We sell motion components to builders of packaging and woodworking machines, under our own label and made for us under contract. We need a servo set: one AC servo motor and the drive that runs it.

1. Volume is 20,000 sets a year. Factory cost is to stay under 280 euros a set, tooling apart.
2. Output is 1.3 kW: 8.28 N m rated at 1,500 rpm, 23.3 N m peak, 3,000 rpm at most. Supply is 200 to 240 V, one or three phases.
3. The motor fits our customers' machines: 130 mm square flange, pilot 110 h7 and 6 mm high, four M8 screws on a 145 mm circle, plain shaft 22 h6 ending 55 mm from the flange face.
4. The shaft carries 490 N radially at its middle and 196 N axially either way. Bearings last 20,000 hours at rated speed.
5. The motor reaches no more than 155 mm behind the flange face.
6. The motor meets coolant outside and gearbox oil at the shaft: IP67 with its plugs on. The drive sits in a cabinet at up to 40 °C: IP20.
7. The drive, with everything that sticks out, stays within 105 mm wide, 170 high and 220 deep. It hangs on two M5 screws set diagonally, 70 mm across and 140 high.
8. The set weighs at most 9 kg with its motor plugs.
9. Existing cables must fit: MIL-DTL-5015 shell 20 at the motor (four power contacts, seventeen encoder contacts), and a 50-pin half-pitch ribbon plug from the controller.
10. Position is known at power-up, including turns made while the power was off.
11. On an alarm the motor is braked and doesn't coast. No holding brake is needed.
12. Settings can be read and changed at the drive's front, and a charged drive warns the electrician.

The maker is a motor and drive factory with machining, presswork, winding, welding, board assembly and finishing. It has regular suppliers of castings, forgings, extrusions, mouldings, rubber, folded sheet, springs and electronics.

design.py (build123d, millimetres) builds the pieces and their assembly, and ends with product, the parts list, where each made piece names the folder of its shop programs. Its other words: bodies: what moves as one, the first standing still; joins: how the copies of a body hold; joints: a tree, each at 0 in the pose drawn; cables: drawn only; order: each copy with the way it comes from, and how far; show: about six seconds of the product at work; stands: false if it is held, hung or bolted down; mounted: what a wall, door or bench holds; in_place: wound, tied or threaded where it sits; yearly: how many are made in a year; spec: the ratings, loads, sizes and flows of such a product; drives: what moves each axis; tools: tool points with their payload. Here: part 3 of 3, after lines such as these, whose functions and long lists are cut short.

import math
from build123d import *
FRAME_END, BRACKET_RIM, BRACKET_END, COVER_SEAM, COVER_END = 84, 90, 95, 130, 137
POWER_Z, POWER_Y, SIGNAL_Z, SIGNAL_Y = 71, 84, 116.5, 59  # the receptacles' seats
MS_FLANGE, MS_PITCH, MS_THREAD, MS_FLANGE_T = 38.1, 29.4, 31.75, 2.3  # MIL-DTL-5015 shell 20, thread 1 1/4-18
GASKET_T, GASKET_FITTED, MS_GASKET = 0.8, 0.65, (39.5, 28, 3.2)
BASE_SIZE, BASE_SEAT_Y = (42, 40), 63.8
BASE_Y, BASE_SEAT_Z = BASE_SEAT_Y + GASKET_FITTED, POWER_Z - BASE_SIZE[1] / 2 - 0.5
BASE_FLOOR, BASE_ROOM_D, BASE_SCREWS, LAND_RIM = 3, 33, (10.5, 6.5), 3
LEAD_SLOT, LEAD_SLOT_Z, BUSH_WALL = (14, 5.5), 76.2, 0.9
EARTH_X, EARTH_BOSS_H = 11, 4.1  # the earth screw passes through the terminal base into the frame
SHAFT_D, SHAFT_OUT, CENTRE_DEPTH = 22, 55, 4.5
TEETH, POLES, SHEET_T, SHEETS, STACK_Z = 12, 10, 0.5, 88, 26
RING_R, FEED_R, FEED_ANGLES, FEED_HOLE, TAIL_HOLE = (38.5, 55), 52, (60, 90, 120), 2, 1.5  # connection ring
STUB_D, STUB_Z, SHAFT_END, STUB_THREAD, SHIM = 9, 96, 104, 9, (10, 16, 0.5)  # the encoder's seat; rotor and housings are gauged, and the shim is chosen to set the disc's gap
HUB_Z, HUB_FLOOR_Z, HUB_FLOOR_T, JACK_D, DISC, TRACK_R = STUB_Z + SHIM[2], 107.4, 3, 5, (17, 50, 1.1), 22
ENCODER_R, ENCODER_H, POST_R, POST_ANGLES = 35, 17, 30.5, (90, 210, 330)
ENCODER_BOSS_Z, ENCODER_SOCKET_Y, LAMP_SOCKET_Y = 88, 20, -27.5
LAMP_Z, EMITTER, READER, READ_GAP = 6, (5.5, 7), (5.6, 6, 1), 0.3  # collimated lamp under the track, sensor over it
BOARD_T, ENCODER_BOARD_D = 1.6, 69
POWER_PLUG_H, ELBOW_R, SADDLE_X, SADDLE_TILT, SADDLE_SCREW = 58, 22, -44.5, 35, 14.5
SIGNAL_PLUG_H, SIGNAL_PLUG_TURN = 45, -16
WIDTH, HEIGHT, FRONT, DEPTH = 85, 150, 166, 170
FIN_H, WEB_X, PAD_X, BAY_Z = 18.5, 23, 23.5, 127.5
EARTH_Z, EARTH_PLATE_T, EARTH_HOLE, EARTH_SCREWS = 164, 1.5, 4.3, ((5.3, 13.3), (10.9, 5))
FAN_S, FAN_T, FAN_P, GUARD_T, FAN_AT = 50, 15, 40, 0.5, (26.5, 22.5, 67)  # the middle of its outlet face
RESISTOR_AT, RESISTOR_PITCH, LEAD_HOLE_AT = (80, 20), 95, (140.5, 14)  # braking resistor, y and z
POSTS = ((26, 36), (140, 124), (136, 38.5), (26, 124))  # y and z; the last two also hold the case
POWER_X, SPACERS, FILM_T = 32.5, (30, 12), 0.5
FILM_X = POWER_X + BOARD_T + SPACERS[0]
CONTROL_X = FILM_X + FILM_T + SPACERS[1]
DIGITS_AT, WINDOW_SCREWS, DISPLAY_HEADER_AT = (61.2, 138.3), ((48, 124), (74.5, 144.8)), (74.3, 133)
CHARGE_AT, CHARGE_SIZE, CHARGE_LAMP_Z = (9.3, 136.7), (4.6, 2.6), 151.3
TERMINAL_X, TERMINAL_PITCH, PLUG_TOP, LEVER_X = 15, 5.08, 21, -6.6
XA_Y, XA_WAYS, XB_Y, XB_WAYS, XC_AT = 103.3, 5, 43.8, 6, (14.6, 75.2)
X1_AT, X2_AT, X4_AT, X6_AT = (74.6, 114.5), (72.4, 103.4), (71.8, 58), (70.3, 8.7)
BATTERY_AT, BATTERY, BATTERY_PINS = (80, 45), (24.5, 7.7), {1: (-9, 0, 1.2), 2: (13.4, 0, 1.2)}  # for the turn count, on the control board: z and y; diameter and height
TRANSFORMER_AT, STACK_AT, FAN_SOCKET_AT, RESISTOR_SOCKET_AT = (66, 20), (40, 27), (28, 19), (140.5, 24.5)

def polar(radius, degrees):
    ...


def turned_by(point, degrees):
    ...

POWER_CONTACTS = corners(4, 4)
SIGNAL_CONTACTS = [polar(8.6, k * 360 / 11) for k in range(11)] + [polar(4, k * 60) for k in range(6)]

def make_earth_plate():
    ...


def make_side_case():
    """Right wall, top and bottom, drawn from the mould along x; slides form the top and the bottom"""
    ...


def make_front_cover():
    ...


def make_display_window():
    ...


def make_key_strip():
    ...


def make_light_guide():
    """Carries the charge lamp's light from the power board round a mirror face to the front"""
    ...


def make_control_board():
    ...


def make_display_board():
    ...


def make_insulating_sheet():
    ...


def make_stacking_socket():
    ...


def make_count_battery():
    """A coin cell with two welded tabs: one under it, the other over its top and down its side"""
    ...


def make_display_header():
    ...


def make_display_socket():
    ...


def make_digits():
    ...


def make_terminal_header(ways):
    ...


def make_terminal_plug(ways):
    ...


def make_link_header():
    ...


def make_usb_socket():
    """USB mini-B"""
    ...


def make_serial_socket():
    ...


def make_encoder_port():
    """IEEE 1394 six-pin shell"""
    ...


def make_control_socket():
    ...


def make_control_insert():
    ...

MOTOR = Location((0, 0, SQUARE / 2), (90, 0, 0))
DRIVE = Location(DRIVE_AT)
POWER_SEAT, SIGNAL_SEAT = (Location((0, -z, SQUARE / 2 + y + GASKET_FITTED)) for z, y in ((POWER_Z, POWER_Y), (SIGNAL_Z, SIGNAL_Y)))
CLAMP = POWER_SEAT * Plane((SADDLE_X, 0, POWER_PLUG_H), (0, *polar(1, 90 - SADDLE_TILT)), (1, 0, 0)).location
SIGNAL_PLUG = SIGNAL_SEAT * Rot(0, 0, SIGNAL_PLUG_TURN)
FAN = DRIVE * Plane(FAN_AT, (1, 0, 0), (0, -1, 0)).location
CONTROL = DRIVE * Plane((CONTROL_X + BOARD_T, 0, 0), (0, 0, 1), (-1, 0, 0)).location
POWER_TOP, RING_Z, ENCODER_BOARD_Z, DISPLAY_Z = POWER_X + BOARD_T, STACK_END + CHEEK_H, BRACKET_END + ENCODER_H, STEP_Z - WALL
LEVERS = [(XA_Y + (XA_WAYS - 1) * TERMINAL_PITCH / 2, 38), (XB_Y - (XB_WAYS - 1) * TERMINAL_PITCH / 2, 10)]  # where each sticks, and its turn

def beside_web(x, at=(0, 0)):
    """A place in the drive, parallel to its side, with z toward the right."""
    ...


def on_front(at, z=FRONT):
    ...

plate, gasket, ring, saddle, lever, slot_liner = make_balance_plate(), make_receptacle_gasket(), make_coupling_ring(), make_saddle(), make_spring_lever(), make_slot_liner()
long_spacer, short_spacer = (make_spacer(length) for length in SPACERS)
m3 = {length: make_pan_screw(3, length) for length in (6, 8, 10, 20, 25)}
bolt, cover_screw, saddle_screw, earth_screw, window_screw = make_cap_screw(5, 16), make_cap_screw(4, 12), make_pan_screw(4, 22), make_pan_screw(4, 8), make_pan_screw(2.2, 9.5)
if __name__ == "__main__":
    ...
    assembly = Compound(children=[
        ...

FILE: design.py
        on_front((TERMINAL_X, XA_Y)) * make_terminal_header(XA_WAYS),  # Mains header-1
        on_front((TERMINAL_X, XB_Y)) * make_terminal_header(XB_WAYS),  # Motor header-1
        on_front(XC_AT) * make_link_header(),  # DC link header-1
        *[beside_web(POWER_TOP, at) * long_spacer for at in POSTS],  # Long spacer
        beside_web(FILM_X) * make_insulating_sheet(),  # Insulating sheet-1
        *[beside_web(FILM_X + FILM_T, at) * short_spacer for at in POSTS],  # Short spacer
        CONTROL * make_control_board(),  # Control board-1
        CONTROL * Pos(*STACK_AT[::-1], BOARD_T) * make_stacking_socket(),  # Stacking socket-1
        CONTROL * Pos(*BATTERY_AT, BOARD_T) * make_count_battery(),  # Count battery-1
        on_front(X1_AT) * make_usb_socket(),  # USB socket-1
        on_front(X2_AT) * make_serial_socket(),  # Serial socket-1
        on_front(X4_AT) * make_control_socket(),  # Control socket shell-1
        on_front(X4_AT) * make_control_insert(),  # Control socket insert-1
        on_front(X6_AT) * make_encoder_port(),  # Encoder socket-1
        on_front(DISPLAY_HEADER_AT, DISPLAY_Z - BOARD_T) * make_display_socket(),  # Display socket-1
        *[beside_web(CONTROL_X + BOARD_T, at) * m3[6] for at in POSTS[:2]],  # Board screw
        DRIVE * make_side_case(),  # Side case-1
        *[beside_web(CONTROL_X + 2 * BOARD_T, at) * m3[8] for at in POSTS[2:]],  # Case screw
        DRIVE * make_front_cover(),  # Front cover-1
        on_front((0, CHARGE_AT[1]), 0) * make_light_guide(),  # Light guide-1
        DRIVE * make_display_window(),  # Display window-1
        DRIVE * make_key_strip(),  # Key strip-1
        on_front((0, 0), DISPLAY_Z - BOARD_T) * make_display_board(),  # Display board-1
        on_front(DIGITS_AT, DISPLAY_Z) * make_digits(),  # Digits-1
        on_front(DISPLAY_HEADER_AT, DISPLAY_Z - BOARD_T) * make_display_header(),  # Display header-1
        *[on_front(at, DISPLAY_Z - BOARD_T) * Rot(180, 0, 0) * window_screw for at in WINDOW_SCREWS],  # Window screw
        on_front((0, 0), EARTH_Z) * make_earth_plate(),  # Earth plate-1
        *[on_front(at, EARTH_Z + EARTH_PLATE_T) * earth_screw for at in EARTH_SCREWS],  # Earth screw
        on_front((TERMINAL_X, XA_Y)) * make_terminal_plug(XA_WAYS),  # Mains plug-1
        on_front((TERMINAL_X, XB_Y)) * make_terminal_plug(XB_WAYS),  # Motor plug-1
        *[on_front((TERMINAL_X + LEVER_X, y), FRONT + PLUG_TOP) * Rot(0, 0, a) * lever for y, a in LEVERS],  # Spring lever
    ])


# ---- The product
def copies(piece, last, first=1):
    return [f"{piece}-{k}" for k in range(first, last + 1)]


def made(piece, material, finish, **more):
    return {piece: {"folder": piece.lower().replace(" ", "_"), "material": material, "finish": finish, **more}}


def bought(piece, name, material, finish, grams, **more):
    return {piece: {"bought": name, "material": material, "finish": finish, "grams": grams, **more}}


def thread(male, d, pitch, start, end):
    return {"male": male, "d": d, "pitch": pitch, "from": [0, 0, start], "to": [0, 0, end]}


def put(names, way=None, travel=0):
    return {"put": [names] if isinstance(names, str) else names, **({"from": way, "travel": travel} if way else {})}


def spot(place, *point):
    return list((place * Pos(*point)).position)


def cable(d, finish, place, *stops):
    """A cable through (point, direction) pairs, given in one of the places above."""
    return {"d": d, "finish": finish, "through": [["housing", spot(place, *point), list(Vector(spot(place, *way)) - Vector(spot(place, 0, 0, 0)))] for point, way in stops]}


def service_loop(radius, height, start, end, cup):
    """Most of a turn inside the terminal base, so that the receptacle lifts clear for the soldering iron; then in to a cup, from below."""
    turns = [(*polar(radius, a), height, *polar(1, a + 90), 0) for a in range(start, end + 1, 45)]
    under = (cup[0] * 1.5, cup[1] * 1.5, CUPS_Y - BASE_Y - 2.2, -cup[0], -cup[1], -1)
    return [((x, BASE_Y + z, POWER_Z - y), (a, c, -b)) for x, y, z, a, b, c in (*turns, under, (*cup, CUPS_Y - BASE_Y, 0, 0, 1))]


def phase_lead(angle, x, loop, finish):
    """From its pad on the connection ring, round the stator's rim and up the frame's slot, to a cup of the receptacle."""
    pad, hand = polar(FEED_R, angle), (angle < 90) - (angle > 90)
    rim = [((*polar(57.2, angle + 11 * hand), LEAD_SLOT_Z), (*polar(hand, angle + 11 * hand + 90), 0))] if hand else []
    return cable(2, finish, MOTOR, ((*pad, RING_Z), (0, 0, -1)), *rim, ((x, BASE_SEAT_Y, LEAD_SLOT_Z), (0, 1, 0)), ((x, BASE_Y + BASE_FLOOR + 2, LEAD_SLOT_Z), (0, 1, 0)), *service_loop(*loop))


def plug_core(cup, lane, finish):
    return cable(3, finish, POWER_SEAT, ((*cup, 24), (0, 0, 1)), ((*cup, POWER_PLUG_H - ELBOW_R), (0, 0, 1)), ((-ELBOW_R, cup[1], POWER_PLUG_H + cup[0]), (-1, 0, 0)),
                 ((SADDLE_X + 9, cup[1] * lane, POWER_PLUG_H + cup[0] * lane), (-1, 0, 0)))


def encoder_lead(lane, cup, finish):
    """A loop lies in the cover, long enough to plug the lead in with the cover held beside the motor."""
    z, bend = COVER_END - 11, 10
    return cable(1, finish, MOTOR, ((lane, ENCODER_SOCKET_Y, ENCODER_BOARD_Z + BOARD_T + 6), (0, 0, 1)), ((lane, 13, z), (0, -1, 0)), ((lane, -12, z), (0, -1, 0)),
                 ((-bend, -12 - bend - lane, z), (-1, 0, 0)), ((-2 * bend - lane, -12, z), (0, 1, 0)), ((-2 * bend - lane, 8, z), (0, 1, 0)), ((-3 - lane, 33, z - 3), (0.3, 1, -0.3)),
                 ((cup[0], SIGNAL_Y + GASKET_FITTED - 9, SIGNAL_Z - cup[1]), (0, 1, 0)))


def lamp_lead(s, finish):
    """Through the slit in the base's wall and round the board's edge, to the plug on its back."""
    top = ENCODER_BOARD_Z + BOARD_T + 5
    return cable(0.6, finish, MOTOR, ((0, -TRACK_R - s * 1.27, BRACKET_END + LAMP_Z - 2.5), (s * 0.4, -1, 0)), ((s * 0.5, -TRACK_R - 5, BRACKET_END + 4), (0, -1, 0.2)),
                 ((s * 0.5, -ENCODER_R - 1.3, ENCODER_BOARD_Z - 3), (0, 0, 1)), ((s * 0.5, -ENCODER_R - 1.3, top), (0, 0, 1)), ((s * 0.6, LAMP_SOCKET_Y, top), (0, 0, -1)))


def signal_core(cup, lane, finish):
    return cable(1, finish, SIGNAL_PLUG, ((*cup, 24), (0, 0, 1)), ((*cup, 32), (0, 0, 1)), ((-13, cup[1], SIGNAL_PLUG_H + cup[0]), (-1, 0, 0)),
                 ((-40, cup[1] * lane, SIGNAL_PLUG_H + cup[0] * lane), (-1, 0, 0)))


ENCODER_CORES = list(zip([*sorted(SIGNAL_CONTACTS[-6:], reverse=True), SIGNAL_CONTACTS[6]],
                         (f"{colour} plastic" for colour in ("white", "black", "blue", "violet", "red", "pink", "grey"))))  # 5 V, 0 V, data pair, battery pair, shield
REAR, FORE, UP, DOWN, RIGHT, LEFT = [0, -1, 0], [0, 1, 0], [0, 0, 1], [0, 0, -1], [1, 0, 0], [-1, 0, 0]
CUPS_Y = POWER_Y + GASKET_FITTED - 9
STACKS = [copies("Stator sheet", (k + 1) * SHEETS, k * SHEETS + 1) for k in range(TEETH)]
CORE = copies("Rotor sheet", SHEETS)
PACKS = [CORE[:SHEETS // 2], CORE[SHEETS // 2:]]
POWER_PLUG = ["Power plug ring-1", "Power plug elbow-1", "Power plug clamp-1", *copies("Power plug saddle", 2), *copies("Power plug screw", 2), "Power plug sleeve-1"]
ENCODER_PLUG = ["Encoder plug ring-1", "Encoder plug barrel-1", "Encoder plug elbow-1", "Encoder plug clamp-1"]
MODULES = ["Inverter module-1", "Rectifier-1", "Braking transistor-1"]
UNDER_POWER = [*MODULES, "Charge lamp-1", "Mains header-1", "Motor header-1", "DC link header-1"]
OVER_POWER = [*copies("Bus capacitor", 3), "Charge relay-1", "Brake relay-1", *copies("Current sensor", 2), "Supply transformer-1", "Stacking header-1", "Fan socket-1", "Resistor socket-1"]
OVER_CONTROL = ["Stacking socket-1", "Count battery-1", "USB socket-1", "Serial socket-1", "Control socket shell-1", "Encoder socket-1", "Display socket-1"]
LOCKED = (("Bracket bolt", 4, "Frame-1"), ("Base screw", 4, "Frame-1"), ("Encoder screw", 3, "Rear bracket-1"), ("Cover screw", 4, "Rear bracket-1"))
MS_POWER, MS_SIGNAL = "angled plug MS3108B20-4S, 500 V 23 A, with cable clamp MS3057-12A and sleeve", "angled plug MS3108A20-29S with cable clamp"
FAN_NAME, X4_NAME = "axial fan 50 x 50 x 15, 12 V, 21 m3/h, with brushless motor and tacho lead", "50-pin half-pitch ribbon socket, right angle"
OLIVE, CASE_WHITE = "#39442a paint", "#e9e9e4 plastic"
RING_THREAD, BARREL_THREAD = [thread(False, MS_THREAD, 1.411, 6, 21)], [thread(True, MS_THREAD, 1.411, 20, 5)]

product = {
    "name": "AC servo motor 1.3 kW with single-axis drive",
    "yearly": 20000,
    "pieces": {
        **made("Frame", "aluminium A380", "#2c2f33 paint"),
        **made("Rear bracket", "aluminium A380", "#2c2f33 paint"),
        **made("Encoder cover", "aluminium A380", "#2c2f33 paint"),
        **made("Terminal base", "aluminium A380", "#2c2f33 paint"),
        **made("Bearing liner", "mild steel S235", "bright steel"),
        **made("Stator sheet", "electrical steel M400-50A", "grey steel"),
        **made("Tooth insulator", "PBT-GF30 V0", "#e6dfc8 plastic"),
        **made("Slot liner", "PET", "white plastic"),  # polyester film with a fleece on both faces, class F
        **made("Connection ring", "FR4", "green"),
        **made("Shaft", "steel C45", "bright steel", threads=[thread(False, 4, 0.7, SHAFT_END, SHAFT_END - STUB_THREAD)]),
        **made("Rotor sheet", "electrical steel M400-50A", "grey steel"),
        **made("Balance plate", "stainless steel 304", "stainless steel"),
        **made("Encoder hub", "aluminium 6061-T6", "aluminium"),
        **made("Encoder base", "PBT-GF30 V0", "black plastic"),
        **made("Encoder board", "FR4", "green"),
        **made("Lead bush", "rubber NBR", "black rubber"),
        **made("Base gasket", "rubber NBR", "black rubber"),
        **made("Receptacle gasket", "rubber NBR", "black rubber"),
        **made("Chassis", "aluminium A380", "#3c4046 paint"),
        **made("Earth plate", "steel DC01", "nickel"),
        **made("Side case", "PC-ABS V0", CASE_WHITE),
        **made("Front cover", "PC-ABS V0", CASE_WHITE),
        **made("Display window", "PC V0", "#0c0c0e plastic"),  # smoked: it looks black, and the lit digits shine through
        **made("Key strip", "silicone", "#1b1b1e rubber"),
        **made("Light guide", "PC", "clear"),
        **made("Insulating sheet", "PC V0", "black plastic"),
        **made("Power board", "FR4", "green"),
        **made("Control board", "FR4", "green"),
        **made("Display board", "FR4", "green"),
        **bought("Coil", "enamelled copper winding wire 1.2 mm, class F, 39 turns", "copper", "copper", 57),
        **bought("Magnet", "neodymium block magnet N48SH 22 x 17.5 x 3.5", "neodymium", "nickel", 10.1),
        **{f"{end} bearing {ring} ring": {"bought": f"BEARING {number}"} for end, number in (("Front", 6205), ("Rear", 6204)) for ring in ("outer", "inner")},  # sealed and greased
        **bought("Bore circlip", "bore circlip DIN 472 52 x 2, groove 55 x 2.15", "spring steel", "blackened spring steel", 8.8),
        **bought("Shaft circlip", "shaft circlip DIN 471 25 x 1.2, groove 23.9 x 1.3", "spring steel", "blackened spring steel", 1.8),
        **bought("Stator pin", "slotted spring pin ISO 8752 3 x 40, heavy duty, 6.32 kN", "spring steel", "oiled spring steel", 1.3, flexible=True),
        **bought("Shaft seal", "rotary shaft seal 25 x 40 x 7, type AS, nbr", "rubber", "black rubber", 11.8),
        **bought("Wave washer", "wave spring washer for bearing 6204, 46.6 x 39.2 x 0.6, free height 3.3, 90 N at 2.2", "spring steel", "bright steel", 2.3, flexible=True),
        "Frame O-ring": {"bought": "ORING 118x1.5"},
        "Cover O-ring": {"bought": "ORING 76x1.5"},
        **bought("Code disc", "glass code disc 50 x 17 x 1.1, absolute track and 2048 lines", "glass", "clear", 4.7),
        **bought("Turn count magnet", "ring magnet 14 x 9 x 1.5, magnetised across", "neodymium", "nickel", 1),
        **bought("Encoder lamp", "collimated infrared LED for encoders, point source and lens in a 5.5 barrel, 850 nm, 20 mA, 0.03 W", "epoxy", "clear", 0.3),
        **bought("Encoder sensor", "phased photodiode array with index grating, for 2048 lines at radius 22 and the absolute track, 3.3 V", "glass", "black plastic", 0.1),
        **bought("Lamp socket", "keyed wire-to-board connector, 2 pins at 1.25, with its plug", "PA6", "white plastic", 0.2),
        **bought("Hub shim", "shim ring 10 x 16 x 0.5, steel, DIN 988", "steel", "bright steel", 0.5),
        **bought("Encoder lead socket", "keyed wire-to-board connector, 7 pins at 1.25, with its plug", "PA6", "white plastic", 0.6),
        **bought("Motor earth lug", "crimp ring terminal M3, bare, 1.5-2.5 mm2", "copper", "tin", 0.7),
        **bought("Power receptacle", "box receptacle MS3102A20-4P, 500 V 23 A", "aluminium", "#5d666c paint", 28, threads=BARREL_THREAD),
        **bought("Encoder receptacle", "box receptacle MS3102A20-29P", "aluminium", "nickel", 30, threads=BARREL_THREAD),
        **bought("Power plug ring", MS_POWER, "aluminium", OLIVE, 14, threads=RING_THREAD),
        **bought("Power plug elbow", MS_POWER, "aluminium", OLIVE, 62),
        **bought("Power plug clamp", MS_POWER, "aluminium", OLIVE, 19),
        **bought("Power plug saddle", MS_POWER, "aluminium", OLIVE, 5),
        **bought("Power plug screw", MS_POWER, "steel", OLIVE, 3),
        **bought("Power plug sleeve", MS_POWER, "rubber", "#2b2d2f rubber", 12),
        **bought("Encoder plug ring", MS_SIGNAL, "aluminium", OLIVE, 14, threads=RING_THREAD),
        **bought("Encoder plug barrel", MS_SIGNAL, "aluminium", "nickel", 30),
        **bought("Encoder plug elbow", MS_SIGNAL, "aluminium", OLIVE, 20),
        **bought("Encoder plug clamp", MS_SIGNAL, "aluminium", OLIVE, 32),
        **bought("Braking resistor", "aluminium-cased braking resistor 30 ohm 40 W with thermal fuse", "aluminium", "aluminium", 70),
        **bought("Grommet", "push-in rubber grommet with a tapered lip, for an 8 mm hole in a 1.5 mm panel, bore 5", "rubber", "black rubber", 0.5),
        **bought("Fan frame", FAN_NAME, "pbt, glass-filled", "black plastic", 18.6),
        **bought("Fan rotor", FAN_NAME, "pbt, glass-filled, on a steel ring magnet", "dark grey plastic", 12.8),
        **bought("Fan guard", "stamped finger guard for a 50 mm fan", "steel", "nickel", 4.5),
        **bought("Inverter module", "three-phase inverter module PSS50S71F6, 600 V 50 A", "epoxy", "black plastic", 21),
        **bought("Rectifier", "three-phase bridge rectifier GUO40-08NO1, 800 V 40 A", "epoxy", "black plastic", 9),
        **bought("Braking transistor", "IGBT 650 V 30 A, insulated package TO-3PF", "epoxy", "black plastic", 6),
        **bought("Bus capacitor", "snap-in electrolytic capacitor 390 uF 400 V, 35 x 25", "aluminium", "#23283a plastic", 36),
        **bought("Charge relay", "board relay G2RL-1A-E, coil 12 V, 250 V 16 A", "PBT", "black plastic", 12),
        **bought("Brake relay", "board relay G2RL-2, coil 12 V, two contacts 250 V 8 A", "PBT", "black plastic", 12),
        **bought("Current sensor", "isolated current transducer, 5 V, 25 A, range 75 A", "PBT", "#2456a8 plastic", 9),
        **bought("Supply transformer", "flyback transformer EFD20, 12 W, windings for 12 V and 15 V", "ferrite", "#d9b320 plastic", 14),
        **bought("Stacking header", "board stacking header 2 x 12 at 2.54", "brass", "black plastic", 7.2),
        **bought("Stacking socket", "board socket 2 x 12 at 2.54, surface mount", "PBT", "black plastic", 1.9),
        **bought("Count battery", "lithium coin cell BR2477A, 3 V 1000 mAh, with welded solder tabs", "steel", "bright steel", 8),
        **bought("Fan socket", "keyed wire-to-board connector, 3 pins at 2.5, with its plug", "PA6", "white plastic", 0.7),
        **bought("Resistor socket", "keyed wire-to-board connector, 2 pins at 5, 15 A, with its plug", "PA6", "white plastic", 1.4),
        **bought("Charge lamp", "red LED 3 mm, 2 mA", "epoxy", "red plastic", 0.1),
        **bought("Mains header", "polarised and coded raised right-angle power header, 5 ways at 5.08, 600 V 20 A", "PBT", "black plastic", 16),
        **bought("Motor header", "polarised and coded raised right-angle power header, 6 ways at 5.08, 600 V 20 A", "PBT", "black plastic", 19),
        **bought("DC link header", "raised right-angle power header, 2 x 2 ways at 4.4, 600 V", "PA6", "#dfc28a plastic", 6),
        **bought("Mains plug", "polarised and coded spring terminal plug, 5 ways at 5.08, 600 V 20 A", "PA6", "#22262f plastic", 14),
        **bought("Motor plug", "polarised and coded spring terminal plug, 6 ways at 5.08, 600 V 20 A", "PA6", "#22262f plastic", 17),
        **bought("Spring lever", "opening lever for spring terminal plugs", "PA6", "#d9d8b4 plastic", 0.5),
        **bought("USB socket", "USB mini-B socket, right angle, with through-hole shell legs", "brass", "nickel", 1, inside="black plastic"),
        **bought("Serial socket", "8-pin industrial mini I/O socket, right angle, with through-hole shell legs", "brass", "nickel", 1.5, inside="#c79a52 plastic"),
        **bought("Control socket shell", X4_NAME, "zinc", "nickel", 14),
        **bought("Control socket insert", X4_NAME, "PBT", "black plastic", 3),
        **bought("Encoder socket", "6-pin IEEE 1394 socket, upright, with through-hole shell legs", "brass", "dark grey steel", 2.5, inside="black plastic"),
        **bought("Display socket", "board-to-board connector, socket, 7 pins at 2, right angle", "PBT", "black plastic", 0.5),
        **bought("Display header", "board-to-board connector, header, 7 pins at 2, surface mount", "brass", "black plastic", 0.3),
        **bought("Digits", "six-digit seven-segment LED display 30 x 7.6, common cathode", "epoxy", "dark grey plastic", 3),
        **{f"{size} spacer": {"bought": f"male-female hexagon standoff M3 x {length} + 6, 5.5 across flats, brass", "material": "brass", "finish": "brass", "grams": round(0.22 * length, 1),
                              "threads": [thread(True, 3, 0.5, -0.75, -6), thread(False, 3, 0.5, length, length - 6)]} for size, length in zip(("Long", "Short"), SPACERS)},
        "Bracket bolt": {"bought": "ISO4762 M5x16"},
        "Cover screw": {"bought": "ISO4762 M4x12"},
        "Hub screw": {"bought": "ISO4762 M4x10"},
        **bought("Motor earth washer", "serrated lock washer DIN 6798 A 3.2", "spring steel", "zinc steel", 0.06),
        **{f"{use} screw": {"bought": f"ISO7045 M3x{length}"} for use, length in (("Encoder", 25), ("Base", 8), ("Motor earth", 10), ("Resistor", 6), ("Fan", 20), ("Module", 10), ("Board", 6), ("Case", 8))},
        "Receptacle screw": {"bought": "ISO7045 M3x10", "finish": "dark grey steel"},
        "Earth screw": {"bought": "ISO7045 M4x8", "finish": "#1c5a3a paint"},
        "Window screw": {"bought": "TAPPING 2.2x9.5"},
    },
    "bodies": {
        "housing": [],
        "rotor": ["Shaft-1", "Front bearing inner ring-1", "Rear bearing inner ring-1", "Shaft circlip-1", *copies("Balance plate", 2), *CORE, *copies("Magnet", 2 * POLES),
                  "Hub shim-1", "Encoder hub-1", "Code disc-1", "Turn count magnet-1", "Hub screw-1"],
        "impeller": ["Fan rotor-1"],
    },

    "joins": [
        *[[a, b, "glue"] for stack in STACKS + PACKS for a, b in zip(stack, stack[1:])],  # stacked on rods under the die, pressed to length, and thin adhesive wicked in
        *[[stack[k], STACKS[n - 1][k], "weld"] for n, stack in enumerate(STACKS) for k in range(SHEETS // 8, SHEETS, SHEETS // 4)],  # laser spots on the rim
        [STACKS[0][SHEETS // 2], "Frame-1", "press"],
        *[[name, "Frame-1", "press"] for name in copies("Stator pin", 2)],
        *[[f"Coil-{n + 1}", f"Tooth insulator-{2 * n + k}", "linked"] for n in range(TEETH) for k in (1, 2)],  # wound on, then varnished with the whole stator
        *[[f"Slot liner-{2 * n + k}", STACKS[n][SHEETS // 2], "glue"] for n in range(TEETH) for k in (1, 2)],  # by that varnish
        *[[name, "Connection ring-1", "solder"] for name in copies("Coil", TEETH)],
        *[[name, "Shaft-1", "press"] for name in (*CORE, *copies("Balance plate", 2), "Front bearing inner ring-1", "Rear bearing inner ring-1", "Encoder hub-1")],
        ["Front bearing outer ring-1", "Frame-1", "glue"],  # retaining compound: the circlip's play doesn't reach the encoder
        *[[name, CORE[SHEETS // 4 + k // POLES * SHEETS // 2], "glue"] for k, name in enumerate(copies("Magnet", 2 * POLES))],
        ["Bore circlip-1", "Frame-1", "snap"], ["Shaft circlip-1", "Shaft-1", "snap"], ["Shaft seal-1", "Frame-1", "press"], ["Bearing liner-1", "Rear bracket-1", "press"],
        ["Code disc-1", "Encoder hub-1", "glue"],  # its track is centred on the turning shaft under a microscope, within 0.005, before the glue is cured
        ["Turn count magnet-1", "Encoder hub-1", "glue"], ["Encoder lamp-1", "Encoder base-1", "glue"],
        ["Hub screw-1", "Shaft-1", "glue"],  # thread locker, here and in the next line
        *[[name, part, "glue"] for screw, count, part in LOCKED for name in copies(screw, count)],
        *[[name, "Encoder board-1", "solder"] for name in ("Encoder lead socket-1", "Lamp socket-1", "Encoder sensor-1")],
        *[[name, "Power board-1", "solder"] for name in UNDER_POWER + OVER_POWER],
        *[[name, "Power board-1", "glue"] for name in copies("Bus capacitor", 3)],  # silicone, since each weighs 18 g a lead
        *[[name, "Control board-1", "solder"] for name in OVER_CONTROL],
        ["Digits-1", "Display board-1", "solder"], ["Display header-1", "Display board-1", "solder"],
        ["Lead bush-1", "Frame-1", "snap"], ["Light guide-1", "Front cover-1", "glue"], ["Front cover-1", "Side case-1", "snap"],
        ["Mains plug-1", "Mains header-1", "snap"], ["Motor plug-1", "Motor header-1", "snap"],
        ["Spring lever-1", "Mains plug-1", "press"], ["Spring lever-2", "Motor plug-1", "press"],
    ],
    "joints": [
        {"name": "shaft", "type": "hinge", "on": "housing", "moves": "rotor", "at": spot(MOTOR, 0, 0, 0), "axis": FORE},
        {"name": "fan", "type": "hinge", "on": "housing", "moves": "impeller", "at": spot(FAN, 0, 0, 0), "axis": FORE},
    ],
    "drives": [
        {"joint": "shaft", "by": ["Coil-1", "Magnet-1"], "rated": 8.28, "peak": 23.3, "speed": 18000, "brake": False},
        {"joint": "fan", "by": ["Fan frame-1", "Fan rotor-1"], "rated": 0.001, "peak": 0.002, "speed": 30000, "brake": False},
    ],
    "tools": [{"on": "Shaft-1", "at": spot(MOTOR, 0, 0, -SHAFT_OUT / 2), "payload_kg": 50}],
    # Mains, 200 to 240 V, 8 A on three phases: plug XA, ceramic fuses 20 A 500 V in L1 and L3, varistors, rectifier, charge relay, DC link of 280 to 373 V with 1170 uF, also on XC.
    # An isolation amplifier measures the link within 1 %: the braking transistor comes on at 385 V, and the drive trips at 395 V. The noise filter is a unit outside.
    # Motor, 9.3 A, 26 A at the peak: inverter module 50 A, current sensors, plug XB; power cable, receptacle, three leads, connection ring.
    # Earth: the power cable's fourth core, its lug, and a screw that goes into the frame itself. The sockets' shells reach the chassis through the spacers.
    # Braking resistor, 12 A in pulses: braking transistor, resistor socket, and a link from RB to B that is wired into the empty plug XB on site.
    # The three power packages lie on heat-sink paste. The drive trips when the inverter module passes 86 C, or when the fan's tacho stops.
    # On an alarm the brake relay joins the windings through two 22 ohm resistors, 6.5 A a contact from 3000 rpm; the motor has no holding brake.
    # Control supply L1C, L2C: 1 A fuse, transformer; 15 V, 0.17 A for gates, link amplifier and charge relay; isolated 12 V, 0.75 A for brake relay, fan (fan socket) and control board (stacking header).
    # Encoder, 5 V, 0.15 A, its data pair and its shield: X6, encoder cable, receptacle, lead socket. Each encoder is run against a master, and stores what is left of its error.
    # Turn count with the power off, 20 uA at most: count battery, a diode, X6's other two pins, and the battery pair. With the power on, the 5 V feeds it.
    # Servo-on, limit switches, and alarm and five more outputs of 50 mA: X4. The stop button drops the mains contactor outside.
    "cables": [
        phase_lead(FEED_ANGLES[0], 4, (13.8, 9.3, -25, 290, POWER_CONTACTS[1]), "red plastic"),
        phase_lead(FEED_ANGLES[1], 0, (11.4, 11.6, -45, 360, POWER_CONTACTS[2]), "white plastic"),
        phase_lead(FEED_ANGLES[2], -4, (13.8, 11.6, -80, 190, POWER_CONTACTS[0]), "black plastic"),
        cable(1.8, "green plastic", MOTOR, ((EARTH_X - 9, BASE_Y + EARTH_BOSS_H + 1.7, POWER_Z), (-1, 0, 0)), *service_loop(11.4, 9.3, 200, 470, POWER_CONTACTS[3])),
        *[encoder_lead((k - 3) * 1.25, cup, finish) for k, (cup, finish) in enumerate(ENCODER_CORES)],
        lamp_lead(-1, "red plastic"), lamp_lead(1, "black plastic"),
        *[plug_core(cup, 0.6, finish) for cup, finish in zip(POWER_CONTACTS, ("black plastic", "red plastic", "white plastic", "green plastic"))],
        cable(14, "#2b2d2f rubber", CLAMP, ((0, 0, 9), (0, 0, -1)), ((0, 0, -55), (0, 0, -1))),
        *[signal_core(turned_by(cup, -SIGNAL_PLUG_TURN), 0.45, finish) for cup, finish in ENCODER_CORES],
        cable(6.5, "#3fbf4f plastic", SIGNAL_PLUG, ((-40, 0, SIGNAL_PLUG_H), (-1, 0, 0)), ((-56, 0, SIGNAL_PLUG_H), (-1, 0, 0)), ((-72, 6.5, SIGNAL_PLUG_H), (-1, 0.55, 0)), ((-95, 19.5, SIGNAL_PLUG_H), (-1, 0.55, 0))),
        *[cable(1.2, finish, DRIVE, ((FAN_AT[0] + s * 1.3, FAN_AT[1] - 3.5, FAN_AT[2] - FAN_S / 2), (0, 0, -1)), ((42 + s * 1.3, 15, 28), (1, 0, -0.5)), ((POWER_TOP + 16, 22 - s * 1.3, FAN_SOCKET_AT[1]), (0, 1, 0)),
                ((POWER_TOP + 9, FAN_SOCKET_AT[0] - s * 2.5, FAN_SOCKET_AT[1]), (-1, 0, 0))) for s, finish in ((1, "red plastic"), (0, "black plastic"), (-1, "yellow plastic"))],
        *[cable(2, "white rubber", DRIVE, ((FIN_H - 8, RESISTOR_AT[0] + 42, LEAD_HOLE_AT[1] + s * 1.5), (0, 1, 0)), ((FIN_H - 8, LEAD_HOLE_AT[0] - 8, LEAD_HOLE_AT[1] + s * 1.5), (0, 1, 0)),
                ((FIN_H, LEAD_HOLE_AT[0], LEAD_HOLE_AT[1] + s * 1.5), (1, 0, 0)), ((POWER_TOP + 14, RESISTOR_SOCKET_AT[0] + s * 2.5, 9.5), (1, 0, 0)),
                ((POWER_TOP + 21.5, RESISTOR_SOCKET_AT[0] + s * 2.5, 17), (0, 0, 1)), ((POWER_TOP + 14, RESISTOR_SOCKET_AT[0] + s * 2.5, RESISTOR_SOCKET_AT[1]), (-1, 0, 0))) for s in (1, -1)],
    ],
    "order": [
        *[{"group": f"tooth {n + 1}", "steps": [put(stack[0]), *[put(name, REAR, 5) for name in stack[1:]], put(f"Tooth insulator-{2 * n + 1}", FORE, 25),
                                                 put(f"Tooth insulator-{2 * n + 2}", REAR, 25), put([f"Slot liner-{2 * n + k}" for k in (1, 2)], REAR, 65),
                                                 {"put": [f"Coil-{n + 1}"], "in_place": "wound"}]} for n, stack in enumerate(STACKS)],
        {"group": "stator", "steps": [put("@tooth 1"), *[put(f"@tooth {n}", REAR, 70) for n in range(2, TEETH + 1)], put("Connection ring-1", REAR, 10)]},
        *[{"group": f"pack {n + 1}", "steps": [put(pack[0]), *[put(name, REAR, 5) for name in pack[1:]], put(copies("Magnet", (n + 1) * POLES, n * POLES + 1), REAR, 30)]} for n, pack in enumerate(PACKS)],
        {"group": "rotor", "steps": [put("Shaft-1"), put("Balance plate-1", REAR, 85), put("@pack 1", REAR, 80), put("@pack 2", REAR, 60), put("Balance plate-2", REAR, 35),
                                     put(["Rear bearing outer ring-1", "Rear bearing inner ring-1"], REAR, 35),
                                     put("Hub shim-1", REAR, 20), put("Encoder hub-1", REAR, 20), put("Hub screw-1", REAR, 20)]},  # the shaft stands on its output end under the press
        {"group": "bracket", "steps": [put("Rear bracket-1"), put("Bearing liner-1", FORE, 20), put("Wave washer-1", FORE, 20), put("Frame O-ring-1", FORE, 10), put("Cover O-ring-1", REAR, 10)]},
        {"group": "optics", "steps": [put("Encoder base-1"), put("Encoder lamp-1", REAR, 20)]},
        {"group": "reader", "steps": [put("Encoder board-1"), put(["Encoder lead socket-1", "Lamp socket-1"], REAR, 5), put("Encoder sensor-1", FORE, 5)]},
        {"group": "cover", "steps": [put("Encoder cover-1"), put("Receptacle gasket-2", UP, 10), put("Encoder receptacle-1", UP, 15), put(copies("Receptacle screw", 8, 5), UP, 30)]},  # the leads are soldered first
        {"group": "power", "steps": [put("Power board-1"), put(OVER_POWER, RIGHT, 10), put(UNDER_POWER, LEFT, 10)]},
        {"group": "control", "steps": [put("Control board-1"), put([*OVER_CONTROL, "Control socket insert-1"], LEFT, 10)]},
        {"group": "display", "steps": [put("Display board-1"), put("Digits-1", UP, 5), put("Display header-1", DOWN, 5)]},
        {"group": "front", "steps": [put("Display window-1"), put("Key strip-1", DOWN, 15), put("Front cover-1", DOWN, 15), put("@display", DOWN, 30), put(copies("Window screw", 2), DOWN, 30),
                                     put("Light guide-1", DOWN, 25)]},
        put("Frame-1"), put("@stator", REAR, 75), put(copies("Stator pin", 2), REAR, 75),  # the frame is hot, and two rods guide the stator; pins and greased bearing follow when it has cooled
        put(["Front bearing outer ring-1", "Front bearing inner ring-1"], REAR, 90), put("Bore circlip-1", REAR, 75),
        put("@rotor", REAR, 145),  # a sleeve in the seal's bore backs the inner ring, and the ram reaches over the encoder's hub
        put("Shaft circlip-1", FORE, 65), put("Shaft seal-1", FORE, 65),
        put("@bracket", REAR, 45), put(copies("Bracket bolt", 4), REAR, 25),
        put("@optics", REAR, 20), put("Code disc-1", REAR, 10), put("Turn count magnet-1", REAR, 10), put("@reader", REAR, 10), put(copies("Encoder screw", 3), REAR, 30),
        put("@cover", REAR, 30), put(copies("Cover screw", 4), REAR, 50),  # the O-ring is greased
        put("Base gasket-1", UP, 10), put("Terminal base-1", UP, 10), put(copies("Base screw", 4), UP, 30), put("Lead bush-1", UP, 30),
        put("Motor earth lug-1", UP, 20), put("Motor earth washer-1", UP, 20), put("Motor earth screw-1", UP, 25),
        put("Receptacle gasket-1", UP, 10), put("Power receptacle-1", UP, 15), put(copies("Receptacle screw", 4), UP, 30),
        put(ENCODER_PLUG, UP, 20), put(POWER_PLUG, UP, 20),
        put("Chassis-1", RIGHT, 30), put("Grommet-1", RIGHT, 70), put("Braking resistor-1", LEFT, 20), put(copies("Resistor screw", 2), LEFT, 20),
        put(["Fan frame-1", "Fan rotor-1"], REAR, 25), put("Fan guard-1", REAR, 15), put(copies("Fan screw", 2), REAR, 30),
        put("@power", RIGHT, 80), put(copies("Module screw", 4), RIGHT, 70), put(copies("Long spacer", 4), RIGHT, 60),
        put("Insulating sheet-1", RIGHT, 25), put(copies("Short spacer", 4), RIGHT, 30), put("@control", RIGHT, 25), put(copies("Board screw", 2), RIGHT, 15),
        put("Side case-1", RIGHT, 90), put(copies("Case screw", 2), RIGHT, 15), put("@front", UP, 35),
        put("Earth plate-1", UP, 10), put(copies("Earth screw", 2), UP, 15), put(["Mains plug-1", "Motor plug-1"], UP, 20), put(copies("Spring lever", 2), UP, 15),
    ],
    "show": [{"move": {"shaft": 360, "fan": 720}, "seconds": 1.5}, {"move": {"shaft": 270, "fan": 1200}, "seconds": 1},
             {"move": {"shaft": 2160, "fan": 2400}, "seconds": 2.5, "steady": True}, {"move": {"shaft": 1440, "fan": 2880}, "seconds": 1}],
    "stands": False,
    "mounted": ["Frame-1", "Chassis-1"],
    "spec": {
        "grams": 8050,  # motor 5700, drive 2100, and an estimate of 250 for the two angled plugs
        "volts": 230, "watts": 1300, "ip": 20,  # watts at the shaft; IP20 is the drive's, the motor is sealed to IP67
        "mates": [["Frame-1", "PCD 145"]],
        "loads": [{"on": "Shaft-1", "newtons": 490, "way": DOWN, "at": spot(MOTOR, 0, 0, -SHAFT_OUT / 2)}, {"on": "Shaft-1", "newtons": 196, "way": REAR, "at": spot(MOTOR, 0, 0, -SHAFT_OUT)},
                  {"joint": "shaft", "newton_metres": 23.3}],
    },
}
